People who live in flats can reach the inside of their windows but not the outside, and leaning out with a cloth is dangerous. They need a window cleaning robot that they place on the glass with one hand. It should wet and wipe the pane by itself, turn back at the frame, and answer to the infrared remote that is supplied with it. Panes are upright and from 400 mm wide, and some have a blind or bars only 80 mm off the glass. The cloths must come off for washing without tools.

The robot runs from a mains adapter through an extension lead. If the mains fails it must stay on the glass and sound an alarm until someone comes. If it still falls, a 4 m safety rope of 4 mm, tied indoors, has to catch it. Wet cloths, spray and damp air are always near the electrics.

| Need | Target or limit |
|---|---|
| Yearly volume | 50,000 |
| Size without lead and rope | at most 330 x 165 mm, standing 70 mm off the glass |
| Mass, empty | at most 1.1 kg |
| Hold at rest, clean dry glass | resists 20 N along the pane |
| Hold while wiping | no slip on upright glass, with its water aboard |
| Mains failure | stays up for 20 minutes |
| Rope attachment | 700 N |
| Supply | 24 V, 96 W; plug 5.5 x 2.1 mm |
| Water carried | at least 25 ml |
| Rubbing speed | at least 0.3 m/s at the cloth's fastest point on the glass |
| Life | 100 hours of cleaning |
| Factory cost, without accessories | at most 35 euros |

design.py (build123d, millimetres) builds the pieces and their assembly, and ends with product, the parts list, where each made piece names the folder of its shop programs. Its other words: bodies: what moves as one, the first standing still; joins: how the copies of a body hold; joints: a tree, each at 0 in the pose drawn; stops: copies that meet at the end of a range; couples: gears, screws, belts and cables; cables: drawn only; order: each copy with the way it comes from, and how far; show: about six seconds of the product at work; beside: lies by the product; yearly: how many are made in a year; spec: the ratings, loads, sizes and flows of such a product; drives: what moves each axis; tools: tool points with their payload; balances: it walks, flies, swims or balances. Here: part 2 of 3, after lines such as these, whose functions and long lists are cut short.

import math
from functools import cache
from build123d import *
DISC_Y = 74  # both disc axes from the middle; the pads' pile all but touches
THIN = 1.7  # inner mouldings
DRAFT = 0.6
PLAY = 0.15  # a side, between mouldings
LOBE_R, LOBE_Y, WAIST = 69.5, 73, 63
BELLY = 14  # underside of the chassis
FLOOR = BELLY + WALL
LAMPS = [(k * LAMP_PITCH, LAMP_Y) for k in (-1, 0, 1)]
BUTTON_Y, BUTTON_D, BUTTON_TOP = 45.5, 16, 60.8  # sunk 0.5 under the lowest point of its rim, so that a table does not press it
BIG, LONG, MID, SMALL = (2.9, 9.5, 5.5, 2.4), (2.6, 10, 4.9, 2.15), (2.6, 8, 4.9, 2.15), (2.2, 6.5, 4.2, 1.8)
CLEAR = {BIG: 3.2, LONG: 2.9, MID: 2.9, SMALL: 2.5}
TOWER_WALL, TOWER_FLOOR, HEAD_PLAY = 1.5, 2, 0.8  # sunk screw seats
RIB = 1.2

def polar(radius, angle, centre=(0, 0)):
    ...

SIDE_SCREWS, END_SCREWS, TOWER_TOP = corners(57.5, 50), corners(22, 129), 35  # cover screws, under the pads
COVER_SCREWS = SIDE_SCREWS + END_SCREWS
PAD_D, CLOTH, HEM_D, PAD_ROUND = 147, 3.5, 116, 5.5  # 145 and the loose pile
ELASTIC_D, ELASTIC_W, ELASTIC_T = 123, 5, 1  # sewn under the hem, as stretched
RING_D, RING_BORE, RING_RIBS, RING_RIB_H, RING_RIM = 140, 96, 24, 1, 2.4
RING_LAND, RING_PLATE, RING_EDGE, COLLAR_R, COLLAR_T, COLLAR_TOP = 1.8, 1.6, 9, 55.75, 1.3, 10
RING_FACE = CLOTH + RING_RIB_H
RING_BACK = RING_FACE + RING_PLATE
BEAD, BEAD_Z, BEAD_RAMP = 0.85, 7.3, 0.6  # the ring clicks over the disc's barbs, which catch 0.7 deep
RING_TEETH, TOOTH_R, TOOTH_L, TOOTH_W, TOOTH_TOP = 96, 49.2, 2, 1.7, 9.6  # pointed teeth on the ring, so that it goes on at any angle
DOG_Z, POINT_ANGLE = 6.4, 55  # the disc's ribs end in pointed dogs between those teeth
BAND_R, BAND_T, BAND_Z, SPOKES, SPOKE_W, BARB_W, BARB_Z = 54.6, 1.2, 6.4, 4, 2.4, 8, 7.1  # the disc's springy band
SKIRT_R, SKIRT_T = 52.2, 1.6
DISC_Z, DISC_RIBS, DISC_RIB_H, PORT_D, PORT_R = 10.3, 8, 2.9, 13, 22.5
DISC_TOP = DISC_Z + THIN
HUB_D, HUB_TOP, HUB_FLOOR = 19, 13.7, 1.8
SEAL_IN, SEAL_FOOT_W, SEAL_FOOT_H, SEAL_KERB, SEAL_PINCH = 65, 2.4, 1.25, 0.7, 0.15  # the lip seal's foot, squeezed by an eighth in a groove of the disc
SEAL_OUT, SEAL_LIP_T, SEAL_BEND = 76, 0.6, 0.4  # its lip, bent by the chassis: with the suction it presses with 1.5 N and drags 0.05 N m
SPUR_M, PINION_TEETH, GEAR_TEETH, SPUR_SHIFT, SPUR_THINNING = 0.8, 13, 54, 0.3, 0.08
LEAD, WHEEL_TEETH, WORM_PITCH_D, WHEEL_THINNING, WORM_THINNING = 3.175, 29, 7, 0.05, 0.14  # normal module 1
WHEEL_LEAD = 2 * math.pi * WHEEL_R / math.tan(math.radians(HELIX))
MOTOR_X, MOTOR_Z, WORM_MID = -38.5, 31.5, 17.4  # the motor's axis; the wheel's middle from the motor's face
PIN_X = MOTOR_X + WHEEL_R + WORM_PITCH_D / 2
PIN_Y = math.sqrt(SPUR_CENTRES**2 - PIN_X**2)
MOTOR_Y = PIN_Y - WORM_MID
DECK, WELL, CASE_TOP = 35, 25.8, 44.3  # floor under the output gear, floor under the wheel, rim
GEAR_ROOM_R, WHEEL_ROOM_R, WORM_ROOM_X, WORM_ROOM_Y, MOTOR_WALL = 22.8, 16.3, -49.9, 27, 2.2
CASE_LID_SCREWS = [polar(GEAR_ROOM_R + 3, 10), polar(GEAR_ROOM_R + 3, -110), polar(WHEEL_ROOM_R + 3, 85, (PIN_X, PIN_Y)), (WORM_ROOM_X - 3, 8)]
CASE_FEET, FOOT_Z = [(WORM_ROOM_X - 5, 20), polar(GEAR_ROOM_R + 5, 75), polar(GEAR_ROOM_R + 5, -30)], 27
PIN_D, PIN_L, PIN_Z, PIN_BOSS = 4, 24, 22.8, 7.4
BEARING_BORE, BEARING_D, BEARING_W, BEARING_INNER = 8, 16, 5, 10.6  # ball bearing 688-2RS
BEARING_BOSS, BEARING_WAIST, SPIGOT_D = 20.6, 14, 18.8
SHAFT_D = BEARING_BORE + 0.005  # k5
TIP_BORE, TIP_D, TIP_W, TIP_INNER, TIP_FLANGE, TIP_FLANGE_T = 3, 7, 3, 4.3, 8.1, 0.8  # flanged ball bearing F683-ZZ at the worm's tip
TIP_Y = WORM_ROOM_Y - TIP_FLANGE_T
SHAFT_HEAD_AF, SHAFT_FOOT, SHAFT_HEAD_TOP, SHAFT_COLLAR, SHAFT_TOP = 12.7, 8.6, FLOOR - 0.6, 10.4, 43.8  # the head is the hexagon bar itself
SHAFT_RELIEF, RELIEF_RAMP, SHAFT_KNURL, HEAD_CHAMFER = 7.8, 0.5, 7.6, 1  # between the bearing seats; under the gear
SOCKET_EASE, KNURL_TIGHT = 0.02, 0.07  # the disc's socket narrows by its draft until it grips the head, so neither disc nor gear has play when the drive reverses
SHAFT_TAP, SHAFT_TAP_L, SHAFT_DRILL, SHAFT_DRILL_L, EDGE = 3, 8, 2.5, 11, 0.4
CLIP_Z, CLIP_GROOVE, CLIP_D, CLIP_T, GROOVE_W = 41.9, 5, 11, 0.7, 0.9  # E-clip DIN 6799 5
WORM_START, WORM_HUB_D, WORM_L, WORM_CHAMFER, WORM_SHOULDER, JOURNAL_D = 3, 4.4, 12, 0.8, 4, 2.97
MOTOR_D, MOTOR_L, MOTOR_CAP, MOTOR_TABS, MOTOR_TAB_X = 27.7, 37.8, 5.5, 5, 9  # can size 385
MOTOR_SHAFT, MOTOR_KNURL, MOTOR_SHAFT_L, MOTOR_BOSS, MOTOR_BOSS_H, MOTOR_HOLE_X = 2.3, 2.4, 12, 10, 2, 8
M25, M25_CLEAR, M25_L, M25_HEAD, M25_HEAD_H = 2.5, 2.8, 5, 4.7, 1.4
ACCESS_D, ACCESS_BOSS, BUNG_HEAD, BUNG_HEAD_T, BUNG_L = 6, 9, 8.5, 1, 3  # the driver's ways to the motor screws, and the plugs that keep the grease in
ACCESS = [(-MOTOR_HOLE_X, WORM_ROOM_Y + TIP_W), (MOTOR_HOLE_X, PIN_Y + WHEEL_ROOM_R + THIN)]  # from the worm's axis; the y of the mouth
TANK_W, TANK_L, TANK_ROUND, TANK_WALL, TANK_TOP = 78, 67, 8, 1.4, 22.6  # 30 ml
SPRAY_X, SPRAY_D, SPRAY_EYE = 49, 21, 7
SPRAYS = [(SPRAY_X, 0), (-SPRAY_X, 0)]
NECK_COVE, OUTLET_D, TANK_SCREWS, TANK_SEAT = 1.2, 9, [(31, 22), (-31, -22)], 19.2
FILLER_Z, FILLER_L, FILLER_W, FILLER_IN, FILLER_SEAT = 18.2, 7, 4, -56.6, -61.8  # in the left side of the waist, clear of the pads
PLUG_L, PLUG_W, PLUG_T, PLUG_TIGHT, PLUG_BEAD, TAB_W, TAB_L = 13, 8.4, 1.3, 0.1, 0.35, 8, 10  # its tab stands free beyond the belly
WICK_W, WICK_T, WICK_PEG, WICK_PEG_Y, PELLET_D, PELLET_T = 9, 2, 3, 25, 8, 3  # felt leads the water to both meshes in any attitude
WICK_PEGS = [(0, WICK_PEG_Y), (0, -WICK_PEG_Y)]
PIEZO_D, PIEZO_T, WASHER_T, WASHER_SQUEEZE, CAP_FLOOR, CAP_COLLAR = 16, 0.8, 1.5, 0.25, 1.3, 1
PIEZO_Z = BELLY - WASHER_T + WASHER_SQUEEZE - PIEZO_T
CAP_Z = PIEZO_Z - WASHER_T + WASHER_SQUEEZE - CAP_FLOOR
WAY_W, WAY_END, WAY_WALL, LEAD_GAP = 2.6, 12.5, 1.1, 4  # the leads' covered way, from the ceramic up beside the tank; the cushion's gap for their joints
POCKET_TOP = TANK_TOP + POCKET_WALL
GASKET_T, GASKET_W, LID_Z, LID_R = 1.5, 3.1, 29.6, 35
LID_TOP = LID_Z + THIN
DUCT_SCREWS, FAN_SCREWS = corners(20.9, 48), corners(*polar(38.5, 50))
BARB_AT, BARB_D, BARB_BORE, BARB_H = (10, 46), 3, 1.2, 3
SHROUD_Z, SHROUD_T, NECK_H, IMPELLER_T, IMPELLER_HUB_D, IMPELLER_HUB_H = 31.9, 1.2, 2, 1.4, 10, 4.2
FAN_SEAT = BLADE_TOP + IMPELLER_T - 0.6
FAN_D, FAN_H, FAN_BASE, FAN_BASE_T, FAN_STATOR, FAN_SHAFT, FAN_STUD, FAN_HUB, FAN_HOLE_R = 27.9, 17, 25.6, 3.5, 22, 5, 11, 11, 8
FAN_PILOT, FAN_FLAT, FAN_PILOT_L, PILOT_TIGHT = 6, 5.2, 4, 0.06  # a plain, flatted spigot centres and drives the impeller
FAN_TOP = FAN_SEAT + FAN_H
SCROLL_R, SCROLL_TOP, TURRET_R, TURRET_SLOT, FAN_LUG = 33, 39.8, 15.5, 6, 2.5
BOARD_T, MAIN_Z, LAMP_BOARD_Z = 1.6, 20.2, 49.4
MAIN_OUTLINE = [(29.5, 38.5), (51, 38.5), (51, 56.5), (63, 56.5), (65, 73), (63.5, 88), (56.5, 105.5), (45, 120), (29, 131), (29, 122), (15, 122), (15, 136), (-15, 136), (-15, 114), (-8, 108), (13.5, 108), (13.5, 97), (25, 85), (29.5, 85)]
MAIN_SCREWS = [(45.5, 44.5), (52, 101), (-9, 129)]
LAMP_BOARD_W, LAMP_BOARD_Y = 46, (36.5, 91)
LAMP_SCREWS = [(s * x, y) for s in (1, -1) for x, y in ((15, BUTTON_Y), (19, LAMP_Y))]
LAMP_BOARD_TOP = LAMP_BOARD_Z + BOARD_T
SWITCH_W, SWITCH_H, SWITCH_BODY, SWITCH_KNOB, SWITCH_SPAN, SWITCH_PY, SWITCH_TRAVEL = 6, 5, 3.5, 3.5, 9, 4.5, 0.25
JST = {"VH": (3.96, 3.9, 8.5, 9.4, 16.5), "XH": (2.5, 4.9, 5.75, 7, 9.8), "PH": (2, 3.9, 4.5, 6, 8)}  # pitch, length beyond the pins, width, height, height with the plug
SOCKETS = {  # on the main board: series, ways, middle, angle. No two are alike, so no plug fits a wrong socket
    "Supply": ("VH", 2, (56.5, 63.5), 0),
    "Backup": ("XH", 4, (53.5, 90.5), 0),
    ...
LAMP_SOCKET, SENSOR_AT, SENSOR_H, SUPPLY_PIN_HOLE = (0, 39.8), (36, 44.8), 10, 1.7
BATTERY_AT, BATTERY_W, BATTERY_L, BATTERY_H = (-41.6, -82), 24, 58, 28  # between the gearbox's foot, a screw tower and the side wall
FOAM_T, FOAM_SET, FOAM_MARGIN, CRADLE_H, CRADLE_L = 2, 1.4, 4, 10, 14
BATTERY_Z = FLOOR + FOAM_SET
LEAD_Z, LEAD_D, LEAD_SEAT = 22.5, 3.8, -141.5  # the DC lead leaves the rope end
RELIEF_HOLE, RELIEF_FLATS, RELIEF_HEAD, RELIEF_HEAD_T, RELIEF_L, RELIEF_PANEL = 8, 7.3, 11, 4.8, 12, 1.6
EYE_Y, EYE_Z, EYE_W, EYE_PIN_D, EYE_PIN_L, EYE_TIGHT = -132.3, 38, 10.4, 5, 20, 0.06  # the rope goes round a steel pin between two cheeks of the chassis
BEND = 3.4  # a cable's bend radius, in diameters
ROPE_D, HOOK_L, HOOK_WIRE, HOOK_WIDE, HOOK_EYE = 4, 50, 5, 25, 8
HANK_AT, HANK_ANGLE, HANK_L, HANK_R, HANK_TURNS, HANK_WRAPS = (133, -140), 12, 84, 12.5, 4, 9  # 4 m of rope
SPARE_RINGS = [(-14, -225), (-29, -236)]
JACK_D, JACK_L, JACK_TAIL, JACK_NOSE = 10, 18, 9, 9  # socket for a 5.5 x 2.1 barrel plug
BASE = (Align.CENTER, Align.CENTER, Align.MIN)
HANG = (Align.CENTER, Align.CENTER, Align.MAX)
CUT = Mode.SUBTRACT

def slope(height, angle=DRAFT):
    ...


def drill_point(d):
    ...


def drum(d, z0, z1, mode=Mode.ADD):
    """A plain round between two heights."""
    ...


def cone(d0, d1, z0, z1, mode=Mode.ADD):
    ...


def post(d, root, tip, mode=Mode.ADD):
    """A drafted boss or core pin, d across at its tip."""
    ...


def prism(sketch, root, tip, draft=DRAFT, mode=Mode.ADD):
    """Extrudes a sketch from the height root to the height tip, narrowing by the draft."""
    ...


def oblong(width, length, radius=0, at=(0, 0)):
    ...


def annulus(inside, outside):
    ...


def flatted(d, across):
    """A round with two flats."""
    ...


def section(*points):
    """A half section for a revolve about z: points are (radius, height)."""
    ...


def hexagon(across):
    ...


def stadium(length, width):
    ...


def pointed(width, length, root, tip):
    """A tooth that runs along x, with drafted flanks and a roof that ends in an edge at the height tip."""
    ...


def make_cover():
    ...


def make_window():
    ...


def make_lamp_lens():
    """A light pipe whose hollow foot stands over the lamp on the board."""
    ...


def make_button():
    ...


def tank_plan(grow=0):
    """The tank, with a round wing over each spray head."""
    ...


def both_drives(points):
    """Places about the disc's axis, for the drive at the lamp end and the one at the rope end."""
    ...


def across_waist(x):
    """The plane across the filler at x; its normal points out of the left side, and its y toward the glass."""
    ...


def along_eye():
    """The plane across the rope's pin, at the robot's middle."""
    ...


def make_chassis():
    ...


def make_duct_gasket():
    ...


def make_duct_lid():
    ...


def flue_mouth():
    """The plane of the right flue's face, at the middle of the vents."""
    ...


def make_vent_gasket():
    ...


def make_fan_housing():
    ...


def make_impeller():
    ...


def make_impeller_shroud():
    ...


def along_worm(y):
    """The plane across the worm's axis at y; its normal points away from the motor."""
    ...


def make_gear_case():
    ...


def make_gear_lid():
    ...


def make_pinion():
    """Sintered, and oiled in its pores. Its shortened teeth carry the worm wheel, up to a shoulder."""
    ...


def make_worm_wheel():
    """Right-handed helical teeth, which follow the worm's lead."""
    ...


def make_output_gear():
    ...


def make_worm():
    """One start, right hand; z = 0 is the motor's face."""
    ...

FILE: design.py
def make_output_shaft():
    """Two bearing seats with a relief between them; a hexagon drives the disc, and a straight knurl takes the gear."""
    flat, collar, seat, relief, knurl, groove = (d / 2 for d in (SHAFT_HEAD_AF, SHAFT_COLLAR, SHAFT_D, SHAFT_RELIEF, SHAFT_KNURL, CLIP_GROOVE))
    lower, upper, beyond = FLOOR + BEARING_W, DECK - BEARING_W, flat + 1.2
    profile = [(0, SHAFT_FOOT), (flat - EDGE, SHAFT_FOOT), (beyond, SHAFT_FOOT + HEAD_CHAMFER), (beyond, SHAFT_HEAD_TOP), (collar, SHAFT_HEAD_TOP), (collar, FLOOR), (seat, FLOOR)]
    profile += [(seat, lower), (relief, lower + RELIEF_RAMP), (relief, upper - RELIEF_RAMP), (seat, upper), (seat, DECK - RELIEF_RAMP), (knurl, DECK)]
    profile += [(knurl, CLIP_Z), (groove, CLIP_Z), (groove, CLIP_Z + GROOVE_W), (knurl, CLIP_Z + GROOVE_W), (knurl, SHAFT_TOP - EDGE), (knurl - EDGE, SHAFT_TOP), (0, SHAFT_TOP)]
    with BuildPart() as shaft:
        revolve(section(*profile), Axis.Z)
        prism(hexagon(SHAFT_HEAD_AF), SHAFT_FOOT, SHAFT_TOP, 0, Mode.INTERSECT)
        drum(SHAFT_TAP, SHAFT_FOOT, SHAFT_FOOT + SHAFT_TAP_L, CUT)
        drum(SHAFT_DRILL, SHAFT_FOOT, SHAFT_FOOT + SHAFT_DRILL_L, CUT)
        cone(SHAFT_DRILL, 0, SHAFT_FOOT + SHAFT_DRILL_L, SHAFT_FOOT + SHAFT_DRILL_L + drill_point(SHAFT_DRILL), CUT)
    return shaft.part


# ---------------------------------------------------------------- Disc, ring and pad
def make_drive_disc():
    """Its unbroken skirt seals on the ring's back. A thin band on spokes runs round it, and springs in where its barbs pass the ring's bead."""
    inside, bore, crest, lean = SKIRT_R - SKIRT_T, BAND_R - BAND_T, COLLAR_R - PLAY, slope(DISC_TOP - BARB_Z, 2 * DRAFT)
    skirt = [(inside - 0.1, DISC_Z), (inside, RING_BACK), (SKIRT_R, RING_BACK), (SKIRT_R, BARB_Z), (SKIRT_R - lean, DISC_TOP)]
    band = [(bore, BAND_Z), (BAND_R, BAND_Z), (BAND_R, BARB_Z), (BAND_R - lean, DISC_TOP), (bore + lean, DISC_TOP), (bore, BARB_Z)]
    on_ramp = lambda r: (r, BEAD_Z + (COLLAR_R - r) * BEAD_RAMP / BEAD)
    with BuildPart() as barbs:
        revolve(section((BAND_R - 0.3, BAND_Z), (BAND_R, BAND_Z), (crest, BARB_Z), on_ramp(crest), on_ramp(BAND_R - 0.3)), Axis.Z)
        with BuildSketch(), PolarLocations(BAND_R, SPOKES, 180 / SPOKES):
            Rectangle(BARB_W, BARB_W)
        extrude(amount=DISC_TOP, mode=Mode.INTERSECT)
    with BuildPart() as disc:
        revolve(section((0, DISC_Z), *skirt, (0, DISC_TOP)), Axis.Z)
        revolve(section(*band), Axis.Z)
        with PolarLocations((SKIRT_R + bore) / 2, SPOKES):
            prism(oblong(bore - SKIRT_R + 0.8, SPOKE_W), BARB_Z, DISC_TOP)
            prism(oblong(bore - SKIRT_R + 0.8, SPOKE_W), BARB_Z, BAND_Z, 0)
        add(barbs.part)
        drum(HUB_D, DISC_TOP, HUB_TOP)
        drum(HUB_D, SHAFT_FOOT - HUB_FLOOR, DISC_Z)
        reach = TOOTH_R - TOOTH_L / 2 - 0.8  # where a rib becomes a dog
        with PolarLocations((reach + HUB_D / 2) / 2, DISC_RIBS, 180 / DISC_RIBS):
            prism(oblong(reach - HUB_D / 2 + 1, RIB - 0.1), DISC_Z, DISC_Z - DISC_RIB_H)
        dog = pointed(RIB, inside + 0.5 - reach, DISC_Z, DOG_Z)
        with PolarLocations((inside + 0.5 + reach) / 2, DISC_RIBS, 180 / DISC_RIBS):
            add(dog)
        for d in (SEAL_IN + 2 * (SEAL_PINCH - RIB), SEAL_IN + 2 * (SEAL_FOOT_W - SEAL_PINCH)):  # the seal's foot lies between two kerbs
            prism(annulus(d, d + 2 * RIB), DISC_TOP, DISC_TOP + SEAL_KERB, 0)
        with PolarLocations(PORT_R, DISC_RIBS):
            drum(PORT_D, DISC_Z, DISC_TOP, CUT)
        prism(hexagon(SHAFT_HEAD_AF + SOCKET_EASE), HUB_TOP, SHAFT_FOOT, mode=CUT)
        prism(hexagon(SHAFT_HEAD_AF + 2 * EDGE), HUB_TOP, HUB_TOP - EDGE - 0.1, 45, CUT)
        drum(SHAFT_TAP + 0.4, SHAFT_FOOT - HUB_FLOOR, SHAFT_FOOT, CUT)
    return disc.part


def make_pad_ring():
    """The ribbed face lies on the cloth, toward the glass."""
    bore, rim = RING_BORE / 2, RING_D / 2
    profile = [(bore + 0.1, CLOTH), (bore + RING_LAND, CLOTH), (bore + RING_LAND, RING_FACE), (rim - RING_RIM, RING_FACE), (rim - RING_RIM, CLOTH), (rim - 0.6, CLOTH), (rim, RING_FACE)]
    profile += [(rim - 0.2, RING_EDGE - 0.5), (rim - 0.7, RING_EDGE), (rim - THIN, RING_EDGE), (rim - THIN - 0.1, RING_BACK), (COLLAR_R + COLLAR_T + 0.1, RING_BACK), (COLLAR_R + COLLAR_T, COLLAR_TOP)]
    profile += [(COLLAR_R + 0.2, COLLAR_TOP), (COLLAR_R - BEAD, BEAD_Z + BEAD_RAMP + 0.2), (COLLAR_R - BEAD, BEAD_Z + BEAD_RAMP), (COLLAR_R, BEAD_Z), (COLLAR_R, RING_BACK), (bore, RING_BACK)]
    with BuildPart() as ring:
        revolve(section(*profile), Axis.Z)
        with PolarLocations((bore + rim) / 2, RING_RIBS):
            prism(oblong(rim - bore - 2, RIB), CLOTH, RING_FACE, 0)
        tooth = pointed(TOOTH_W, TOOTH_L, RING_BACK, TOOTH_TOP)
        with PolarLocations(TOOTH_R, RING_TEETH, 180 / RING_TEETH):
            add(tooth)
    return ring.part


def make_pad():
    """Microfibre cloth, which the elastic in its hem draws over the ring's rim."""
    top = RING_EDGE + CLOTH  # the hem is drawn smooth, without its gathers
    with BuildPart() as pad:
        with BuildSketch(Plane.XZ) as half:
            with BuildLine():
                Polyline((0, 0), (PAD_D / 2, 0), (PAD_D / 2, top), (HEM_D / 2, top), (HEM_D / 2, RING_EDGE), (RING_D / 2, RING_EDGE), (RING_D / 2, CLOTH), (0, CLOTH), close=True)
            make_face()
        revolve(axis=Axis.Z)
        rounds = lambda r: pad.edges().filter_by(GeomType.CIRCLE).filter_by(lambda e: abs(e.radius - r) < 0.01)
        fillet(rounds(PAD_D / 2), PAD_ROUND)
        fillet(rounds(RING_D / 2), PAD_ROUND - CLOTH)
        fillet(rounds(HEM_D / 2).sort_by(Axis.Z)[0], CLOTH - 0.2)
    return pad.part


def make_disc_seal():
    """Its lip points outward, so that the suction presses it on the chassis; drawn free."""
    bore, heel, rim, tip = SEAL_IN / 2, SEAL_IN / 2 + SEAL_FOOT_W, SEAL_OUT / 2, BELLY - DISC_TOP + SEAL_BEND
    with BuildPart() as seal:
        revolve(section((bore, 0), (heel, 0), (heel, SEAL_KERB + 0.1), (rim, tip - SEAL_LIP_T), (rim, tip), (heel - 0.5, SEAL_FOOT_H), (bore, SEAL_FOOT_H)), Axis.Z)
    return seal.part


# ---------------------------------------------------------------- Tank and spray heads
def make_tank():
    rim, floor = TANK_TOP - TANK_WALL, BELLY + TANK_WALL
    with BuildPart() as tank:
        prism(tank_plan(), rim, BELLY)
        prism(tank_plan(-TANK_WALL), rim, floor, mode=CUT)
        with Locations(*TANK_SCREWS):
            post(LONG[2] + HEAD_PLAY + 2 * TANK_WALL, floor, rim)
            post(LONG[2] + HEAD_PLAY, BELLY, TANK_SEAT, CUT)
            drum(CLEAR[LONG], TANK_SEAT, rim, CUT)
        with Locations(*SPRAYS):
            prism(annulus(PIEZO_D + 0.6, PIEZO_D + 2.6), BELLY - CAP_COLLAR, BELLY, 0)
            drum(OUTLET_D, BELLY, floor, CUT)
        with Locations(*WICK_PEGS):
            drum(WICK_PEG + 0.1, floor, floor + WICK_T + 0.2)
            cone(WICK_PEG + 0.1, WICK_PEG - 1, floor + WICK_T + 0.2, floor + WICK_T + 0.8)
        with BuildPart():  # the wall is thicker round the filler
            prism(oblong(8, SPRAY_D, at=(FILLER_IN - 4, 0)), floor, rim)
            prism(tank_plan(-TANK_WALL / 2), rim, floor, mode=Mode.INTERSECT)
        with Locations(across_waist(FILLER_IN)):
            prism(stadium(FILLER_L, FILLER_W), -1, 4, 0, CUT)
    return tank.part


def make_tank_lid():
    rim = TANK_TOP - TANK_WALL
    with BuildPart() as lid:
        prism(tank_plan(), rim, TANK_TOP, 0)
        with BuildPart():  # a tongue places it for welding
            prism(oblong(TANK_W - 2 * TANK_WALL - 0.2, TANK_L - 2 * TANK_WALL - 0.2, TANK_ROUND - TANK_WALL), rim - 1, rim, 0)
            prism(oblong(TANK_W - 2 * TANK_WALL - 2.2, TANK_L - 2 * TANK_WALL - 2.2, TANK_ROUND - TANK_WALL - 1), rim - 1, rim, 0, CUT)
        with Locations(*SPRAYS):  # a post holds the wick down on each pellet
            post(WICK_PEG, rim, BELLY + TANK_WALL + WICK_T - 0.2)
        with Locations(*TANK_SCREWS):
            drum(CLEAR[LONG], rim, TANK_TOP, CUT)
    return lid.part


def make_wick():
    """A cross that reaches all four sides of the tank, and lies over both outlets."""
    with BuildPart() as wick:
        with BuildSketch():
            RectangleRounded(2 * SPRAY_X + OUTLET_D + 1, WICK_W, 2)
            RectangleRounded(WICK_W, TANK_L - 2 * TANK_WALL - 0.6, 2)
            with Locations(*WICK_PEGS):
                Circle(WICK_PEG / 2, mode=CUT)
        extrude(amount=WICK_T)
    return wick.part


def make_wick_pellet():
    """It stands in the outlet, squeezed between the wick and the mesh's back."""
    with BuildPart() as pellet:
        drum(PELLET_D, 0, PELLET_T)
    return pellet.part


def make_spray_cap():
    with BuildPart() as cap:
        post(SPRAY_D - 0.1, BELLY, CAP_Z)
        fillet(cap.edges().group_by(Axis.Z)[0], 1)
        prism(oblong(WAY_W + 2 * WAY_WALL, 6, 1, (0, WAY_END + WAY_WALL - 3)), BELLY, CAP_Z + 0.2)  # covers the leads
        drum(PIEZO_D + 2.7, BELLY - CAP_COLLAR - 0.1, BELLY, CUT)
        drum(PIEZO_D + 0.6, CAP_Z + CAP_FLOOR, BELLY, CUT)
        cone(SPRAY_EYE + 1, SPRAY_EYE, CAP_Z, CAP_Z + CAP_FLOOR, CUT)
        prism(oblong(WAY_W, 6, at=(0, WAY_END - 3)), BELLY, CAP_Z + CAP_FLOOR, mode=CUT)
    return cap.part


def make_spray_washer():
    with BuildPart() as washer:
        extrude(annulus(OUTLET_D, PIEZO_D), WASHER_T)
    return washer.part


def make_spray_cushion():
    """It lies on the dry, ceramic side of the atomiser; its gap clears the leads and their joints."""
    with BuildPart() as cushion:
        extrude(annulus(OUTLET_D, PIEZO_D), WASHER_T)
        extrude(oblong(LEAD_GAP, PIEZO_D, at=(0, PIEZO_D / 2)), WASHER_T, mode=CUT)
    return cushion.part


def make_filler_plug():
    """Its head lies on z = 0, its hollow stem points down, and its tab along y."""
    # A slit in its thin crown lets air in as the water leaves; the slit has no width
    neck, stem = FILLER_SEAT - FILLER_IN, lambda more: stadium(FILLER_L + 2 * more, FILLER_W + 2 * more)
    with BuildPart() as plug:
        with BuildSketch():
            SlotOverall(PLUG_L, PLUG_W)
            RectangleRounded(TAB_W, PLUG_W / 2 + TAB_L, 2, align=(Align.CENTER, Align.MIN))
        extrude(amount=PLUG_T)
        for k in (1, 2):  # grip ribs
            prism(oblong(TAB_W - 2, 1, at=(0, PLUG_W / 2 + TAB_L + 0.5 - 2 * k)), 0, -0.5, 0)
        prism(stem(PLUG_TIGHT), 0, neck, 0)
        prism(stem(PLUG_BEAD), neck, neck - 1.6, 25)
        prism(stem(-1.2), PLUG_T, neck - 0.8, 0, CUT)
    return plug.part


# ---------------------------------------------------------------- Boards and battery
def make_main_board():
    with BuildPart() as board:
        with BuildSketch() as plan:
            with BuildLine():
                Polyline(*MAIN_OUTLINE, close=True)
            make_face()
            fillet(plan.vertices(), 1.5)
            with Locations(*MAIN_SCREWS):
                Circle(CLEAR[SMALL] / 2, mode=CUT)
            with Locations(SOCKETS["Supply"][2]), GridLocations(JST["VH"][0], 0, 2, 1):
                Circle(SUPPLY_PIN_HOLE / 2, mode=CUT)
        extrude(amount=BOARD_T, dir=(0, 0, 1))
    return board.part


def make_lamp_board():
    with BuildPart() as board:
        prism(oblong(LAMP_BOARD_W, LAMP_BOARD_Y[1] - LAMP_BOARD_Y[0], 3, (0, sum(LAMP_BOARD_Y) / 2)), 0, BOARD_T, 0)
        with Locations(*LAMP_SCREWS):
            drum(CLEAR[SMALL], 0, BOARD_T, CUT)
    return board.part


def make_battery_foam():
    with BuildPart() as foam:
        extrude(oblong(BATTERY_W - 2 * FOAM_MARGIN, BATTERY_L - 2 * FOAM_MARGIN, 2), FOAM_T)
    return foam.part


# ---------------------------------------------------------------- Bought parts
def make_battery():
    with BuildPart() as pack:
        Box(BATTERY_W, BATTERY_L, BATTERY_H, align=BASE)
        fillet(pack.edges(), 2)
    return pack.part


def make_drive_motor():
    with BuildPart() as motor:
        drum(MOTOR_D, 0, MOTOR_CAP - MOTOR_L)
        fillet(motor.faces().sort_by(Axis.Z)[-1].edges(), 0.9)
        drum(MOTOR_D - 1, MOTOR_CAP - MOTOR_L, -MOTOR_L)
        drum(MOTOR_BOSS, -MOTOR_L - MOTOR_TABS / 2, MOTOR_BOSS_H)
        drum(MOTOR_SHAFT + 0.04, -MOTOR_BOSS_H - 1, MOTOR_BOSS_H, CUT)
        with Locations((0, 0, -MOTOR_L)), GridLocations(2 * MOTOR_TAB_X, 0, 2, 1):
            Box(0.4, 2.8, MOTOR_TABS, align=HANG)
        with GridLocations(2 * MOTOR_HOLE_X, 0, 2, 1):
            drum(M25, -4, 0, CUT)
    return motor.part


def make_motor_shaft():
    with BuildPart() as shaft:
        drum(MOTOR_SHAFT, -MOTOR_BOSS_H - 0.9, MOTOR_SHAFT_L)
        drum(MOTOR_KNURL, WORM_START + 1, MOTOR_SHAFT_L)
        chamfer(shaft.edges().group_by(Axis.Z)[-1], 0.2)
    return shaft.part


def make_fan_motor_base():
    with BuildPart() as base:
        drum(FAN_BASE, 0, FAN_BASE_T)
        with PolarLocations(FAN_BASE / 2, 4, 45):
            drum(FAN_BASE / 3, 0, FAN_BASE_T, CUT)
        drum(0.4 * FAN_STATOR, 0, FAN_H - 3)
        with PolarLocations(FAN_HOLE_R, 4):
            drum(M25, 0, FAN_BASE_T, CUT)
        drum(FAN_SHAFT - 0.5, 0, FAN_H, CUT)
    return base.part


def make_fan_motor_stator():
    with BuildPart() as stator:
        drum(FAN_STATOR, FAN_BASE_T + 2.5, FAN_H - 5)
        drum(FAN_STATOR - 2, FAN_BASE_T + 0.6, FAN_H - 3)
        drum(0.4 * FAN_STATOR, 0, FAN_H, CUT)
        with PolarLocations(0.42 * FAN_STATOR, 12):
            Box(0.3 * FAN_STATOR, 0.9, FAN_H, align=BASE, mode=CUT)
    return stator.part


def make_fan_motor_bell():
    with BuildPart() as bell:
        drum(FAN_D, FAN_BASE_T + 0.5, FAN_H - 1.2)
        chamfer(bell.edges().group_by(Axis.Z)[-1], 0.6)
        drum(FAN_STATOR + 0.5, FAN_BASE_T, FAN_H - 2.5, CUT)
        with PolarLocations((FAN_HUB + FAN_STATOR) / 4 + 0.3, 6):
            drum(4.5, FAN_H - 2.5, FAN_H, CUT)
        drum(FAN_HUB, FAN_H - 2.5, FAN_H)
        drum(FAN_SHAFT - 0.6, 0.5, FAN_H)
        prism(flatted(FAN_PILOT, FAN_FLAT), FAN_H, FAN_H + FAN_PILOT_L, 0)
        drum(FAN_SHAFT, FAN_H, FAN_H + FAN_STUD)
    return bell.part


def make_bearing_ring(inside, outside):
    with BuildPart() as ring:
        extrude(annulus(inside, outside), BEARING_W)
        chamfer(ring.edges().filter_by(GeomType.CIRCLE).filter_by(lambda e: round(2 * e.radius) in (BEARING_BORE, BEARING_D)), 0.2)
    return ring.part


def make_bearing_inner():
    return make_bearing_ring(BEARING_BORE, BEARING_INNER)


def make_bearing_outer():
    with BuildPart() as ring:
        add(make_bearing_ring(BEARING_WAIST - 0.4, BEARING_D))
        prism(annulus(BEARING_INNER + 0.1, BEARING_WAIST), 0.3, BEARING_W - 0.3, 0)  # seals and balls
    return ring.part


def make_tip_inner():
    with BuildPart() as ring:
        extrude(annulus(TIP_BORE, TIP_INNER), TIP_W)
    return ring.part


def make_tip_outer():
    with BuildPart() as ring:
        drum(TIP_D, 0, TIP_W)
        chamfer(ring.edges().group_by(Axis.Z)[-1], 0.15)
        drum(TIP_FLANGE, 0, TIP_FLANGE_T)
        drum(TIP_D - 1.2, 0, TIP_W, CUT)
        prism(annulus(TIP_INNER + 0.1, TIP_D - 1), 0.3, TIP_W - 0.3, 0)  # shields and balls
    return ring.part


def make_pin(d, length):
    with BuildPart() as pin:
        drum(d, 0, length)
        chamfer(pin.edges().filter_by(GeomType.CIRCLE), d / 10)
    return pin.part


def make_gear_pin():
    return make_pin(PIN_D, PIN_L)


def make_rope_pin():
    return make_pin(EYE_PIN_D, EYE_PIN_L)


def make_motor_screw():
    """Button head with a hexagon socket."""
    r, head = M25 / 2, M25_HEAD / 2
    with BuildPart() as screw:
        revolve(section((0, -M25_L), (r - 0.3, -M25_L), (r, 0.3 - M25_L), (r, 0), (head, 0), (head, 0.2), (head - 0.5, 0.8), (1, M25_HEAD_H), (0, M25_HEAD_H)), Axis.Z)
        prism(hexagon(1.5), 0.4, M25_HEAD_H, 0, CUT)
    return screw.part


def make_blanking_plug():
    with BuildPart() as plug:
        drum(BUNG_HEAD, 0, BUNG_HEAD_T)
        drum(ACCESS_D + 0.2, -BUNG_L, 0)
        chamfer(plug.edges().group_by(Axis.Z)[0], EDGE)
        drum(ACCESS_D - 2.4, -BUNG_L, 0, CUT)
    return plug.part


def make_pad_elastic():
    with BuildPart() as elastic:
        extrude(annulus(ELASTIC_D, ELASTIC_D + 2 * ELASTIC_W), ELASTIC_T)
    return elastic.part


def make_e_clip():
    with BuildPart() as clip:
        extrude(annulus(CLIP_GROOVE, CLIP_D), CLIP_T)
        prism(oblong(CLIP_D, 0.82 * CLIP_GROOVE, at=(CLIP_D / 2, 0)), 0, CLIP_T, 0, CUT)
    return clip.part


def make_screw(d, length, head, height, pointed=True):
    """Pan head with a cross recess."""
    point, tip = (0.8 * d, 0.1 * d) if pointed else (0.12 * d, 0.38 * d)
    with BuildPart() as screw:
        revolve(section((0, -length), (tip, -length), (d / 2, point - length), (d / 2, 0), (head / 2, 0), (head / 2, height / 2), (0.33 * head, height), (0, height)), Axis.Z)
        with Locations((0, 0, height)), PolarLocations(0, 2, angular_range=180):
            Box(0.5 * head, 0.12 * head, 0.6 * height, align=HANG, mode=CUT)
    return screw.part


def make_disc_washer():
    with BuildPart() as washer:
        extrude(annulus(3.2, 7), 0.5)
    return washer.part


def make_fan_nut():
    """Lock nut with a nylon ring."""
    with BuildPart() as nut:
        with BuildSketch():
            RegularPolygon(4, 6, major_radius=False)
        extrude(amount=4.7)
        cone(7.5, 6.4, 4.7, 6.2)
        drum(FAN_SHAFT, 0, 6.2, CUT)
    return nut.part


def make_atomiser():
    """The steel plate is on top, toward the water; the live ceramic ring lies under it, on the dry side."""
    # Ring and plate are drawn in one, and the plate's domed middle without its fine holes
    with BuildPart() as disc:
        drum(PIEZO_D, 0, PIEZO_T)
        drum(OUTLET_D - 1, 0, PIEZO_T - 0.2, CUT)
        cone(SPRAY_EYE - 2, SPRAY_EYE - 4, PIEZO_T - 0.2, 0.1)
    return disc.part


def make_switch_body():
    with BuildPart() as body:
        Box(SWITCH_W, SWITCH_W, SWITCH_BODY, align=BASE)
        drum(SWITCH_KNOB + 0.1, SWITCH_BODY - 1.3, SWITCH_BODY, CUT)
        with GridLocations(0, SWITCH_PY, 1, 2):
            Box(SWITCH_SPAN, 0.7, 0.3, align=BASE)
    return body.part


def make_switch_plunger():
    with BuildPart() as plunger:
        drum(SWITCH_KNOB, SWITCH_BODY - 1.3 + SWITCH_TRAVEL, SWITCH_H)
    return plunger.part


def make_socket(series, ways):
    pitch, ends, width, height, _ = JST[series]
    length = (ways - 1) * pitch + ends
    with BuildPart() as socket:
        Box(length, width, height, align=BASE)
        prism(oblong(length - 1.2, width - 1.2), 1.8, height, 0, CUT)
        prism(oblong(length - 3.4, 1.2, at=(0, -width / 2)), 2.8, height, 0, CUT)  # keyway
    return socket.part


def make_plug(series, ways):
    pitch, ends, width, height, top = JST[series]
    length = (ways - 1) * pitch + ends
    with BuildPart() as plug:
        prism(oblong(length - 1.2, width - 1.16), 1.8, height, 0)
        prism(oblong(length, width - 1.2), height, top, 0)
        prism(oblong(length - 3.6, 1, at=(0, 0.5 - width / 2)), 3, top, 0)  # key
    return plug.part


def make_strain_relief():
    tail = RELIEF_L - RELIEF_HEAD_T
    with BuildPart() as bushing:
        drum(RELIEF_HOLE - 0.2, -RELIEF_PANEL - 0.1, 0)
        cone(RELIEF_HOLE + 1, RELIEF_HOLE - 1.8, -RELIEF_PANEL - 0.1, -tail)
        Box(2 * RELIEF_HOLE, RELIEF_FLATS - 0.2, 2 * RELIEF_L, mode=Mode.INTERSECT)
        extrude(flatted(RELIEF_HEAD, RELIEF_FLATS + 2.4), RELIEF_HEAD_T)
        fillet(bushing.faces().sort_by(Axis.Z)[-1].edges(), 0.8)
        drum(LEAD_D, -tail, RELIEF_HEAD_T, CUT)
    return bushing.part

def make_lead_socket():
    """The DC lead's end along z: moulded grip and threaded metal barrel, for a 5.5 x 2.1 plug with a screw collar."""
    with BuildPart() as jack:
        cone(LEAD_D + 1.4, JACK_D - 2, 0, JACK_TAIL)
        drum(JACK_D, JACK_TAIL, JACK_TAIL + JACK_L)
        drum(JACK_D - 2, JACK_TAIL + JACK_L, JACK_TAIL + JACK_L + JACK_NOSE)
        prism(annulus(2, 5.6), JACK_TAIL + JACK_L, JACK_TAIL + JACK_L + JACK_NOSE, 0, CUT)
    return jack.part


def make_carabiner():
    """Snap hook with its gate shut, lying in the xy plane; the rope's eye is at the origin."""
    small, big = (HOOK_EYE + HOOK_WIRE) / 2, (HOOK_WIDE - HOOK_WIRE) / 2
    far = HOOK_L - HOOK_WIRE - small - big
    lean = math.degrees(math.asin((big - small) / far))
    with BuildPart() as hook:
        with BuildLine() as path:
            wide = CenterArc((far, 0), big, -90 - lean, 180 + 2 * lean)
            narrow = CenterArc((0, 0), small, 90 + lean, 180 - 2 * lean)
            gate = Line(narrow @ 1, wide @ 0)
            Line(wide @ 1, narrow @ 0)
        for edge in path.edges():
            with BuildSketch(Plane(edge @ 0, z_dir=edge % 0)):
                Circle(HOOK_WIRE / 2 - 0.2)
            sweep(path=edge)
        with Locations(Plane(gate @ 0.1, z_dir=gate % 0)):
            drum(HOOK_WIRE, 0, 0.8 * gate.length)
    return hook.part


# ---------------------------------------------------------------- Assembly
DRIVES = {"A": Pos(0, DISC_Y), "B": Rot(0, 0, 180) * Pos(0, DISC_Y)}
MESH = math.degrees(math.atan2(PIN_Y, PIN_X))  # the output gear's first tooth points at the pinion
TOOTH_OFF = (180 - MESH + 180 / WHEEL_TEETH) % (360 / WHEEL_TEETH) - 180 / WHEEL_TEETH
WORM_TURN = -TOOTH_OFF * WHEEL_TEETH  # sets the worm's groove on the wheel's nearest tooth
FLIP = Rot(180, 0, 0)
MOTOR = along_worm(MOTOR_Y).location
FAN = Pos(0, 0, FAN_TOP) * FLIP
MAIN_TOP = MAIN_Z + BOARD_T
JACK_AT, JACK_TURN = (195, -105, JACK_D / 2), 6
HOOK_AT, HOOK_TURN = (221, -127, HOOK_WIRE / 2), -7


def driven(place):
    return [drive * place for drive in DRIVES.values()]


def at(points, z, turn=Location()):
    return [Pos(x, y, z) * turn for x, y in points]


def on_board(name):
    *_, xy, angle = SOCKETS[name]
    return Location((*xy, MAIN_TOP), angle)


RIBBON_SOCKETS = [on_board("Ribbon"), Pos(*LAMP_SOCKET, LAMP_BOARD_Z) * FLIP]
WICK_Z = BELLY + TANK_WALL

if __name__ == "__main__":
    big, long, mid, small = make_screw(*BIG), make_screw(*LONG), make_screw(*MID), make_screw(*SMALL)
    m25, m3 = make_motor_screw(), make_screw(SHAFT_TAP, 8, 5.6, 2.4, False)
    case, gear_lid, wheel, gear, worm, shaft = make_gear_case(), make_gear_lid(), make_worm_wheel(), make_output_gear(), make_worm(), make_output_shaft()
    motor, motor_shaft, inner, outer, pin, clip = make_drive_motor(), make_motor_shaft(), make_bearing_inner(), make_bearing_outer(), make_gear_pin(), make_e_clip()
    tip_inner, tip_outer, pinion, bung = make_tip_inner(), make_tip_outer(), make_pinion(), make_blanking_plug()
    elastic, vent_gasket, cushion, pellet = make_pad_elastic(), make_vent_gasket(), make_spray_cushion(), make_wick_pellet()
    disc, seal, ring, pad, washer = make_drive_disc(), make_disc_seal(), make_pad_ring(), make_pad(), make_disc_washer()
    cap, spray_washer, atomiser, lens, foam = make_spray_cap(), make_spray_washer(), make_atomiser(), make_lamp_lens(), make_battery_foam()
    socket = {name: make_socket(series, ways) for name, (series, ways, *_) in SOCKETS.items()}
    plug = {name: make_plug(series, ways) for name, (series, ways, *_) in SOCKETS.items()}
    turned = Rot(0, 0, MESH)
    bearings = [drive * Pos(0, 0, z) for drive in DRIVES.values() for z in (FLOOR, DECK - BEARING_W)]
    assembly = Compound(children=[
        make_chassis(),  # Chassis-1
        along_eye().location * Pos(0, 0, -EYE_PIN_L / 2) * make_rope_pin(),  # Rope pin-1
        make_cover(),  # Cover-1
        make_window(),  # Window-1
        *[place * lens for place in at(LAMPS, 0)],  # Lamp lens
        Pos(0, BUTTON_Y) * make_button(),  # Power button-1
        Pos(0, 0, LAMP_BOARD_Z) * make_lamp_board(),  # Lamp board-1
        Pos(0, BUTTON_Y, LAMP_BOARD_TOP) * make_switch_body(),  # Tactile switch-1
        Pos(0, BUTTON_Y, LAMP_BOARD_TOP) * make_switch_plunger(),  # Switch plunger-1
        *[place * small for place in at(LAMP_SCREWS, LAMP_BOARD_Z, FLIP) + at(MAIN_SCREWS, MAIN_TOP)],  # Board screw
        *[place * big for place in at(COVER_SCREWS, TOWER_TOP - TOWER_FLOOR, FLIP)],  # Cover screw
        *[place * case for place in DRIVES.values()],  # Gear case
        *[place * gear_lid for place in DRIVES.values()],  # Gear lid
        *[place * mid for place in at(both_drives(CASE_LID_SCREWS), CASE_TOP + THIN)],  # Gear lid screw
        *[place * big for place in at(both_drives(CASE_FEET), FOOT_Z + TOWER_FLOOR)],  # Gearbox screw
        *[place * motor for place in driven(MOTOR)],  # Drive motor
        *[place * motor_shaft for place in driven(MOTOR)],  # Motor shaft
        *[place * Pos(s * MOTOR_HOLE_X, 0, MOTOR_WALL) * m25 for place in driven(MOTOR) for s in (1, -1)],  # Motor screw
        *[place * worm for place in driven(MOTOR * Rot(0, 0, WORM_TURN))],  # Worm
        *[place * tip_outer for place in driven(along_worm(TIP_Y).location)],  # Tip bearing outer ring
        *[place * tip_inner for place in driven(along_worm(TIP_Y).location)],  # Tip bearing inner ring
        *[place * pin for place in driven(Pos(PIN_X, PIN_Y, PIN_Z))],  # Gear pin
        *[place * Pos(x, 0) * bung for x, y in ACCESS for place in driven(along_worm(y).location)],  # Blanking plug
        *[place * pinion for place in driven(Pos(PIN_X, PIN_Y) * turned)],  # Pinion
        *[place * wheel for place in driven(Pos(PIN_X, PIN_Y) * turned)],  # Worm wheel
        *[place * gear for place in driven(turned)],  # Output gear
        *[place * shaft for place in driven(turned)],  # Output shaft
        *[place * clip for place in driven(Pos(0, 0, CLIP_Z) * turned * Rot(0, 0, 90))],  # E-clip
        *[place * outer for place in bearings],  # Bearing outer ring
        *[place * inner for place in bearings],  # Bearing inner ring
        *[place * disc for place in driven(turned)],  # Drive disc
        *[place * seal for place in driven(Pos(0, 0, DISC_TOP))],  # Disc seal
        *[place * washer for place in driven(Pos(0, 0, SHAFT_FOOT - HUB_FLOOR) * FLIP)],  # Disc washer
        *[place * m3 for place in driven(Pos(0, 0, SHAFT_FOOT - HUB_FLOOR - 0.5) * FLIP)],  # Disc screw
        *[place * ring for place in driven(turned)],  # Pad ring
        *[Pos(x, y, COLLAR_TOP + k * (COLLAR_TOP - CLOTH)) * FLIP * ring for k, (x, y) in enumerate(SPARE_RINGS)],  # Pad ring
        *[place * pad for place in DRIVES.values()],  # Pad
        *[place * elastic for place in driven(Pos(0, 0, RING_EDGE - ELASTIC_T))],  # Pad elastic
        Pos(0, 0, LID_Z - GASKET_T) * make_duct_gasket(),  # Duct gasket-1
        make_duct_lid(),  # Duct lid-1
        *[place * mid for place in at(DUCT_SCREWS, LID_TOP)],  # Duct screw
        make_fan_housing(),  # Fan housing-1
        *[Rot(0, 0, turn) * flue_mouth().location * vent_gasket for turn in (0, 180)],  # Vent gasket
        *[place * long for place in at(FAN_SCREWS, LID_TOP + FAN_LUG)],  # Fan screw
        FAN * make_fan_motor_base(),  # Fan motor base-1
        FAN * make_fan_motor_stator(),  # Fan motor stator-1
        FAN * make_fan_motor_bell(),  # Fan motor bell-1
        *[place * m25 for place in at([polar(FAN_HOLE_R, 90 * k) for k in range(4)], FAN_TOP + THIN)],  # Motor screw
        make_impeller(),  # Impeller-1
        make_impeller_shroud(),  # Impeller shroud-1
        Pos(0, 0, FAN_SEAT - IMPELLER_HUB_H) * FLIP * make_fan_nut(),  # Fan nut-1
        make_tank(),  # Tank-1
        make_tank_lid(),  # Tank lid-1
        *[place * long for place in at(TANK_SCREWS, TANK_SEAT, FLIP)],  # Tank screw
        across_waist(FILLER_SEAT).location * make_filler_plug(),  # Filler plug-1
        Pos(0, 0, WICK_Z) * make_wick(),  # Wick-1
        *[place * pellet for place in at(SPRAYS, PIEZO_Z + PIEZO_T - 0.1)],  # Wick pellet
        *[place * cap for place in at(SPRAYS, 0)],  # Spray cap
        *[place * atomiser for place in at(SPRAYS, PIEZO_Z)],  # Atomiser
        *[place * spray_washer for place in at(SPRAYS, PIEZO_Z + PIEZO_T)],  # Spray washer
        *[place * cushion for place in at(SPRAYS, PIEZO_Z - WASHER_T)],  # Spray cushion
        Pos(0, 0, MAIN_Z) * make_main_board(),  # Main board-1
        on_board("Supply") * socket["Supply"],  # Supply socket-1
        on_board("Supply") * plug["Supply"],  # Supply plug-1
        on_board("Backup") * socket["Backup"],  # Backup socket-1
        on_board("Backup") * plug["Backup"],  # Backup plug-1
        on_board("Power") * socket["Power"],  # Power socket-1
        on_board("Power") * plug["Power"],  # Power plug-1
        on_board("Disc A") * socket["Disc A"],  # Disc A socket-1
        on_board("Disc A") * plug["Disc A"],  # Disc A plug-1
        on_board("Disc B") * socket["Disc B"],  # Disc B socket-1
        on_board("Disc B") * plug["Disc B"],  # Disc B plug-1
        on_board("Left spray") * socket["Left spray"],  # Left spray socket-1
        on_board("Left spray") * plug["Left spray"],  # Left spray plug-1
        on_board("Right spray") * socket["Right spray"],  # Right spray socket-1
        on_board("Right spray") * plug["Right spray"],  # Right spray plug-1
        *[place * socket["Ribbon"] for place in RIBBON_SOCKETS],  # Ribbon socket
        *[place * plug["Ribbon"] for place in RIBBON_SOCKETS],  # Ribbon plug
        Pos(*BATTERY_AT, BATTERY_Z) * make_battery(),  # Battery-1
        *[Pos(*BATTERY_AT, z) * foam for z in (FLOOR, BATTERY_Z + BATTERY_H)],  # Battery foam
        Pos(0, LEAD_SEAT, LEAD_Z) * Rot(90, 0, 0) * make_strain_relief(),  # Strain relief-1
        Pos(JACK_AT) * Rot(0, 0, JACK_TURN) * Rot(0, 90, 0) * make_lead_socket(),  # Lead socket-1
        Pos(HOOK_AT) * Rot(0, 0, HOOK_TURN) * make_carabiner(),  # Carabiner-1
    ])


# ---------------------------------------------------------------- Product
def copies(name, *numbers):
    return [f"{name}-{n}" for n in numbers]


def made(folder, material, finish, **more):
    return {"folder": folder, "material": material, "finish": finish, **more}


def bought(name, material, finish, grams, **more):
    return {"bought": name, "material": material, "finish": finish, "grams": grams, **more}


def thread(d, pitch, start, end, male=False):
    return {"male": male, "d": d, "pitch": pitch, "from": start, "to": end}


def put(names, way=None, travel=40):
    step = {"put": [names] if isinstance(names, str) else names}
    return {**step, "from": list(way), "travel": travel} if way else step


def disc_body(n):
    return [f"{name}-{n}" for name in ("Output shaft", "Output gear", "E-clip", "Drive disc", "Disc seal", "Disc washer", "Disc screw", "Pad ring", "Pad", "Pad elastic")] + copies("Bearing inner ring", 2 * n - 1, 2 * n)


def drive_joints(side, s):
    hinge = lambda name, x, y, z, axis: {"name": f"{name} {side}", "type": "hinge", "on": "body", "moves": f"{name} {side}", "at": [s * x, s * (DISC_Y + y), z], "axis": axis}
    disc = hinge("disc", 0, 0, DECK, [0, 0, 1])
    if side == "A":  # in a walking step this pad stands on the glass, and its motor swings the body
        disc |= {"on": "disc A", "moves": "body", "axis": [0, 0, -1]}
    return [disc, hinge("worm wheel", PIN_X, PIN_Y, MOTOR_Z, [0, 0, 1]), hinge("rotor", MOTOR_X, MOTOR_Y, MOTOR_Z, [0, s, 0])]


def gearbox_steps(n, s):
    clip_way = [*polar(8 * s, MESH - 90), 0]
    return [
        {"group": f"motor {n}", "steps": [put([f"Drive motor-{n}", f"Motor shaft-{n}"]), put(f"Worm-{n}", (0, s, 0), 15)]},
        {"group": f"wheel {n}", "steps": [put(f"Pinion-{n}"), put(f"Worm wheel-{n}", DOWN, 10)]},
        # No press runs through the balls: the lower bearing goes on the shaft by its inner ring and into the case by its outer one,
        # and the upper one by both rings at once, with the shaft's head on the anvil
        {"group": f"shaft {n}", "steps": [put(f"Output shaft-{n}"), put([f"Bearing outer ring-{2 * n - 1}", f"Bearing inner ring-{2 * n - 1}"], UP, 30)]},
        {"group": f"gearbox {n}", "steps": [  # the gears are greased before the lid goes on
            put(f"Gear case-{n}"),
            put(f"@shaft {n}", DOWN, 35),
            put([f"Bearing outer ring-{2 * n}", f"Bearing inner ring-{2 * n}"], UP, 20),
            {"put": [f"Tip bearing outer ring-{n}", f"Tip bearing inner ring-{n}"], "path": [[0, -s * (TIP_W + 1), 0], [0, 0, 20]]},
            put(f"Gear pin-{n}", UP, 25),
            put(f"@motor {n}", (0, -s, 0), 35),
            put(copies("Motor screw", 2 * n - 1, 2 * n), (0, s, 0), 45),
            put(copies("Blanking plug", n, n + 2), (0, s, 0), 8),
            {"put": [f"@wheel {n}"], "path": [[0, 0, 25]], "lead": round(WHEEL_LEAD), "at": [s * PIN_X, s * (DISC_Y + PIN_Y), MOTOR_Z]},
            put(f"Output gear-{n}", UP, 15),
            {"put": [f"E-clip-{n}"], "path": [clip_way, [0, 0, 10]]},
            put(f"Gear lid-{n}", UP, 10),
            put(copies("Gear lid screw", *range(4 * n - 3, 4 * n + 1)), UP, 12)]},
    ]


UP, DOWN = (0, 0, 1), (0, 0, -1)
SIDES = [("A", 1, 1), ("B", 2, -1)]  # name, copy, sign of y
RATIO = WHEEL_TEETH * GEAR_TEETH / PINION_TEETH
DISC_TORQUE = round(0.0143 * RATIO * 0.62 * 0.95, 1)  # N m: the motor at 0.65 A, through the greased worm (friction 0.08), the spur stage and the bearings; the drivers' 1.3 A limit doubles it
DRIVE_MOTOR = "brushed DC motor 385, 24 V, 9000 rpm, stalls at 0.048 N m and 2 A, with knurled shaft, thrust pad, 0.4 end play and suppressor capacitors"
FAN_MOTOR = "brushless outrunner fan motor 28 x 17, 4 poles, 25000 rpm at 14.8 V and 2 A, for 24 V drivers, in two ball bearings, with a ground spigot"
TIP_BEARING = "flanged ball bearing F683-ZZ, 3 x 7 x 3"
SWITCH = "tactile switch 6 x 6 x 5, surface mount, 3.5 N"
MAIN_SOCKETS = [f"{name} socket-1" for name in SOCKETS]
MAIN_PLUGS = [name.replace("socket", "plug") for name in MAIN_SOCKETS]
IN_BODY = {  # copies of each piece that moves with the chassis
    1: ["Chassis", "Rope pin", "Cover", "Window", "Lamp board", "Tactile switch", "Duct gasket", "Duct lid", "Fan housing", "Fan motor base", "Fan motor stator", "Tank", "Tank lid", "Wick", "Filler plug",
        "Main board", "Battery", "Strain relief", *(f"{name} {half}" for name in SOCKETS if name != "Ribbon" for half in ("socket", "plug"))],
    2: ["Gear case", "Gear lid", "Drive motor", "Tip bearing outer ring", "Gear pin", "Vent gasket", "Tank screw", "Spray cap", "Atomiser", "Spray washer", "Spray cushion", "Wick pellet",
        "Ribbon socket", "Ribbon plug", "Battery foam"],
    3: ["Lamp lens"],
    4: ["Bearing outer ring", "Blanking plug", "Duct screw", "Fan screw"],
    6: ["Gearbox screw"],
    7: ["Board screw"],
    8: ["Cover screw", "Gear lid screw", "Motor screw"],
}


def cable(d, finish, corners, bend=BEND):
    """Straight runs, and a bend at each corner."""
    points = [Vector(corner) for corner in corners]
    ways = [(b - a).normalized() for a, b in zip(points, points[1:])]
    through = [(points[0], ways[0])]
    for point, come, go in zip(points[1:], ways, ways[1:]):
        half, radius = math.radians(come.get_angle(go)) / 2, bend * d
        middle = point + (go - come).normalized() * radius * (1 / math.cos(half) - 1)
        through += [(point - come * radius * math.tan(half), come), (middle, (come + go).normalized()), (point + go * radius * math.tan(half), go)]
    through.append((points[-1], ways[-1]))
    carrier = lambda point: "disc A" if point.X > WAIST else "body"
    return {"d": d, "finish": finish, "through": [[carrier(point), [round(v, 2) for v in point], [round(v, 3) for v in way]] for point, way in through]}


def harness(socket, d, colours, rise, route, ends):
    """Wires that rise from a plug on the main board, run side by side along the route, and part to their ends. A way without a colour stays empty."""
    series, ways, middle, angle = SOCKETS[socket]
    pitch, *_, top = JST[series]
    plan = [Vector(point[:2]) for point in (middle, *route, ends[0][0])]
    beside = [((b - a).normalized() + (c - b).normalized()).normalized().cross(Vector(0, 0, 1)) * (d + 0.1) for a, b, c in zip(plan, plan[1:], plan[2:])]
    pins = [(polar(k * pitch, angle, middle), colour) for k, colour in zip(lanes(ways), colours) if colour]
    wires = []
    for k, (pin, colour), end in zip(lanes(len(pins)), pins, ends):
        run = [Vector(point) - side * k for point, side in zip(route, beside)]
        wires.append(cable(d, f"{colour} rubber", [(*pin, MAIN_TOP + top), (*pin, rise), *run, *end]))
    return wires


def lanes(count):
    return [k - (count - 1) / 2 for k in range(count)]


def motor_ends(s, lead_out):
    """The two solder tabs of a drive motor, each with the points on the way to it."""
    tabs = [(s * (MOTOR_X + side * MOTOR_TAB_X), s * (DISC_Y + MOTOR_Y - MOTOR_L - MOTOR_TABS + 0.5), MOTOR_Z) for side in (1, -1)]
    return [[*points, tab] for points, tab in zip(lead_out, tabs)]


def spray_ends(x):
    """Down the covered way beside the tank, and through the cushion's gap to the atomiser's dry face."""
    way, level = WAY_END - 0.8, PIEZO_Z - 0.45
    return [[(x + k, y, z) for y, z in ((way, POCKET_TOP + 4), (way, level), (PIEZO_D / 2 - 1.5, level))] for k in lanes(2)]


def in_hank(along, across, z):
    return (*polar(across, HANK_ANGLE + 90, polar(along, HANK_ANGLE, HANK_AT)), z)


def hank():
    """The rope's spare length, coiled flat, and led on to the carabiner."""
    side, end = HANK_R + 0.2, HANK_L / 2
    turn = [(-end, side), (end, side), (end, -side), (-end, -side)]
    coil = [in_hank(*turn[k % 4], ROPE_D * (HANK_TURNS - 0.25 - k / 4)) for k in range(4 * HANK_TURNS - 3)]
    return coil + [in_hank(end, side, ROPE_D / 2), (*polar(-HOOK_EYE / 2 - HOOK_WIRE, HOOK_TURN, HOOK_AT[:2]), HOOK_AT[2])]


def wrap(k):
    """One of the turns that bind the hank."""
    side, top = HANK_R + ROPE_D, ROPE_D * (HANK_TURNS + 0.5)
    return [in_hank(k * (ROPE_D + 0.2), across, z) for across, z in ((-side, ROPE_D / 2), (-side, top), (side, top), (side, ROPE_D / 2))]


KNOT, ROPE, LOOP_R = (2, -153, EYE_Z), "#c9a267 fabric", (EYE_PIN_D + ROPE_D) / 2
LOOP = [(0, EYE_Y + along, EYE_Z + up) for along, up in (polar(LOOP_R, angle) for angle in (90, 45, 0, -45, -90))]  # round the pin
JACK_BEHIND = (*polar(-16, JACK_TURN, JACK_AT[:2]), JACK_AT[2])
TUBE_Z = LID_TOP + BARB_H + 10.6
RIBBON_LOOP = [(*polar(10, angle, (43, 95)), 37 + angle / 45) for angle in range(-70, 201, 45)]  # slack, to lay the cover beside the chassis
# Rails
#   24 V, 4 A      adapter, lead socket, DC lead, supply plug (10 A), 5 A slow fuse; then the drive rail, and a diode to the fan rail.
#                  Both discs at their limit 2.6 A, the fan at its rating 1.3 A, logic 0.05 A; spray and charger pause while a disc is over its rated current
#   drive rail     24 V, 2.6 A; the discs only; it lies before the diode, so that they can't draw on the battery
#   fan rail       24 V from the mains; 18 V from the battery when that fails: backup plug, 3.15 A fuse, switching transistor, step-up converter.
#                  On the glass the pads pass about 1.5 l/s, and the fan takes 0.004 N m and 15 W for 2.8 kPa, at any charge;
#                  with 0.7 W of logic and alarm, 90 % of the pack's 10.4 Wh last 33 minutes through the converter (92 %)
#   charger        LT3652HV on the fan rail, behind a diode that keeps the pack from feeding back through it: 0.3 A, then 16.75 V, full in three hours; it reads the pack's thermistor, and stops under 21 V
#   3.3 V, 0.3 A   step-down converter on the fan rail; controller, inertial chip, vacuum sensor, radio, buzzer, lamp board
# Drivers and inputs
#   disc motors    one DRV8870 each, limited to 1.3 A; plugs "Disc A" and "Disc B". Worm friction and the shorted motors hold the discs: no brakes, no encoders
#   fan motor      DRV10987, sensorless, speed held, 3 A peak; plug "Power"
#   atomisers      one DRV8870, with a tuned step-up to 25 V rms for each, and a shunt that shows a dry mesh; plugs "Left spray" and "Right spray"
#   vacuum sensor  on the main board; a tube from the duct's lid. Lost vacuum or a rise of motor current marks an edge
#   alarm          a magnetic buzzer on the main board, switched by a transistor; it beeps when the mains fails
#   lamp board     three lamps, infrared receiver, and the power button: a short press stops the discs, a long one the fan too; plug "Ribbon"
CABLES = [
    *harness("Supply", 1.7, ("red", "black"), 48, [(49.5, 52, 46), (52, 42, 30), (55, 35, 21), (55, 22, 21), (55, 13, 28), (55, -13, 28), (50, -40, 19), (48.5, -56, 18.5), (48.5, -100, 18.5), (33, -114, 20), (21, -113, 31.5), (8, -113, 35)],
             [[(1.8 * k, y, z) for y, z in ((-119, 33), (-127, LEAD_Z), (LEAD_SEAT + RELIEF_L - RELIEF_HEAD_T, LEAD_Z))] for k in lanes(2)]),
    *harness("Backup", 1.5, ("red", "black", "white", "white"), 42, [(47, 68, 46), (31, 42, 49), (23, 22, 44.5), (23, -24, 44.5), (5, -42, 40), (-20, -42, 36)],
             [[(BATTERY_AT[0] + 2 * k, y, 34) for y in (-43 - 1.6 * k, BATTERY_AT[1] + BATTERY_L / 2)] for k in lanes(4)]),
    *harness("Power", 1.5, ("blue", "yellow", "black"), 41, [(28.5, 44, 53), (20, 24, 53)], [[(*polar(1.6 * k, -45, polar(r, 45)), FAN_TOP - 2) for r in (20, 8.6)] for k in lanes(3)]),
    *harness("Disc A", 1.3, ("red", "black"), 35, [(24, 40, 42), (9, 34, 44), (-12, 33, 44)], motor_ends(1, [[(-28, 31.5, 41)], [(-34, 31.5, 42)]])),
    *harness("Disc B", 1.3, ("red", "black"), 37, [(47, 38, 34), (49, 20, 31.5), (47, -10, 31.5)], motor_ends(-1, [[(45, -31, 31.5)], [(47.5, -24, 31.5)]])),
    *harness("Left spray", 0.9, ("red", None, "black"), 34, [(22, 46, 35), (-3, 38, 34), (-24, 33, 38.5), (-39, 30.6, 35), (-47, 26, 30)], spray_ends(-SPRAY_X)),
    *harness("Right spray", 0.9, ("red", None, None, "black"), 40, [(43, 46, 38), (45, 32, 29)], spray_ends(SPRAY_X)),
    *harness("Ribbon", 1, ("red", "black", "grey", "grey", "grey", "grey", "grey"), 33.5, [*RIBBON_LOOP, (44, 68, 40), (31.5, 53, 40), (22, 48, 39.5), (16, 40, 37.5)],
             [[(JST["PH"][0] * k, LAMP_SOCKET[1] - 1.1 * k, 35.5), (JST["PH"][0] * k, LAMP_SOCKET[1], LAMP_BOARD_Z - JST["PH"][4])] for k in lanes(7)]),  # pin 1 to pin 1
    # Pressure tube: it is stretched over both nipples, and drawn from tip to tip
    cable(BARB_D, "clear", [(*BARB_AT, LID_TOP + BARB_H), (*BARB_AT, TUBE_Z), (*SENSOR_AT, TUBE_Z), (*SENSOR_AT, MAIN_TOP + SENSOR_H)]),
    cable(LEAD_D, "black rubber", [(0, LEAD_SEAT + RELIEF_L - RELIEF_HEAD_T, LEAD_Z), (0, -163, LEAD_Z), (28, -166, 18), (86, -128, LEAD_D / 2), JACK_BEHIND, JACK_AT]),  # DC lead
    # Safety rope: round the steel pin, both legs out by the slot, and knotted; one rope, drawn in lengths that meet
    *[cable(ROPE_D, ROPE, ends) for ends in zip(LOOP, LOOP[1:])],
    cable(ROPE_D, ROPE, [LOOP[0], (0, -144, EYE_Z + LOOP_R), KNOT], 3.1),
    cable(ROPE_D, ROPE, [LOOP[-1], (0, -145, EYE_Z - LOOP_R), KNOT], 3.1),
    cable(ROPE_D, ROPE, [KNOT, (12, -190, 22), (36, -198, 16), (72, -150, 16), *hank()], 3.1),
    cable(ROPE_D, ROPE, [KNOT, (18, -166, 27), (36, -178, 19), (54, -168, 16)], 3.1),
    *[cable(ROPE_D, ROPE, wrap(k), 3.1) for k in lanes(HANK_WRAPS)],
]

product = {
    "name": "Twin-disc window cleaning robot",
    "yearly": 50000,
    "pieces": {
        "Cover": made("cover", "ABS", "white plastic"),
        "Chassis": made("chassis", "PC-ABS", "black plastic"),
        "Window": made("window", "PC", "#161a2a plastic"),
        "Lamp lens": made("lamp_lens", "PC", "#b4b8bc plastic"),
        "Power button": made("button", "ABS", "black plastic"),
        "Gear case": made("gear_case", "PA6-GF30", "#5a5e63 plastic"),
        "Gear lid": made("gear_lid", "PA6-GF30", "#5a5e63 plastic"),
        "Worm": made("worm", "brass C360", "brass"),
        "Worm wheel": made("worm_wheel", "acetal (POM)", "#f2f0e6 plastic"),
        "Pinion": made("pinion", "sintered steel", "dark grey steel"),
        "Output gear": made("output_gear", "PA6-GF30", "#e3d9b8 plastic"),
        "Output shaft": made("output_shaft", "stainless steel 303", "stainless steel", threads=[thread(SHAFT_TAP, 0.5, [0, 0, SHAFT_FOOT], [0, 0, SHAFT_FOOT + SHAFT_TAP_L])]),
        "Drive disc": made("drive_disc", "ABS", "black plastic"),
        "Disc seal": made("disc_seal", "silicone", "dark grey rubber"),
        "Pad ring": made("pad_ring", "ABS", "#26282b plastic"),
        "Pad": made("pad", "fabric", "#a3a5a8 fabric"),
        "Duct gasket": made("duct_gasket", "foam", "black foam"),
        "Duct lid": made("duct_lid", "ABS", "#3a3d42 plastic"),
        "Fan housing": made("fan_housing", "ABS", "#3a3d42 plastic"),
        "Vent gasket": made("vent_gasket", "foam", "black foam"),
        "Impeller": made("impeller", "PA6-GF30", "#c9c4b4 plastic"),
        "Impeller shroud": made("impeller_shroud", "PA6-GF30", "#c9c4b4 plastic"),
        "Tank": made("tank", "ABS", "white plastic"),
        "Tank lid": made("tank_lid", "ABS", "white plastic"),
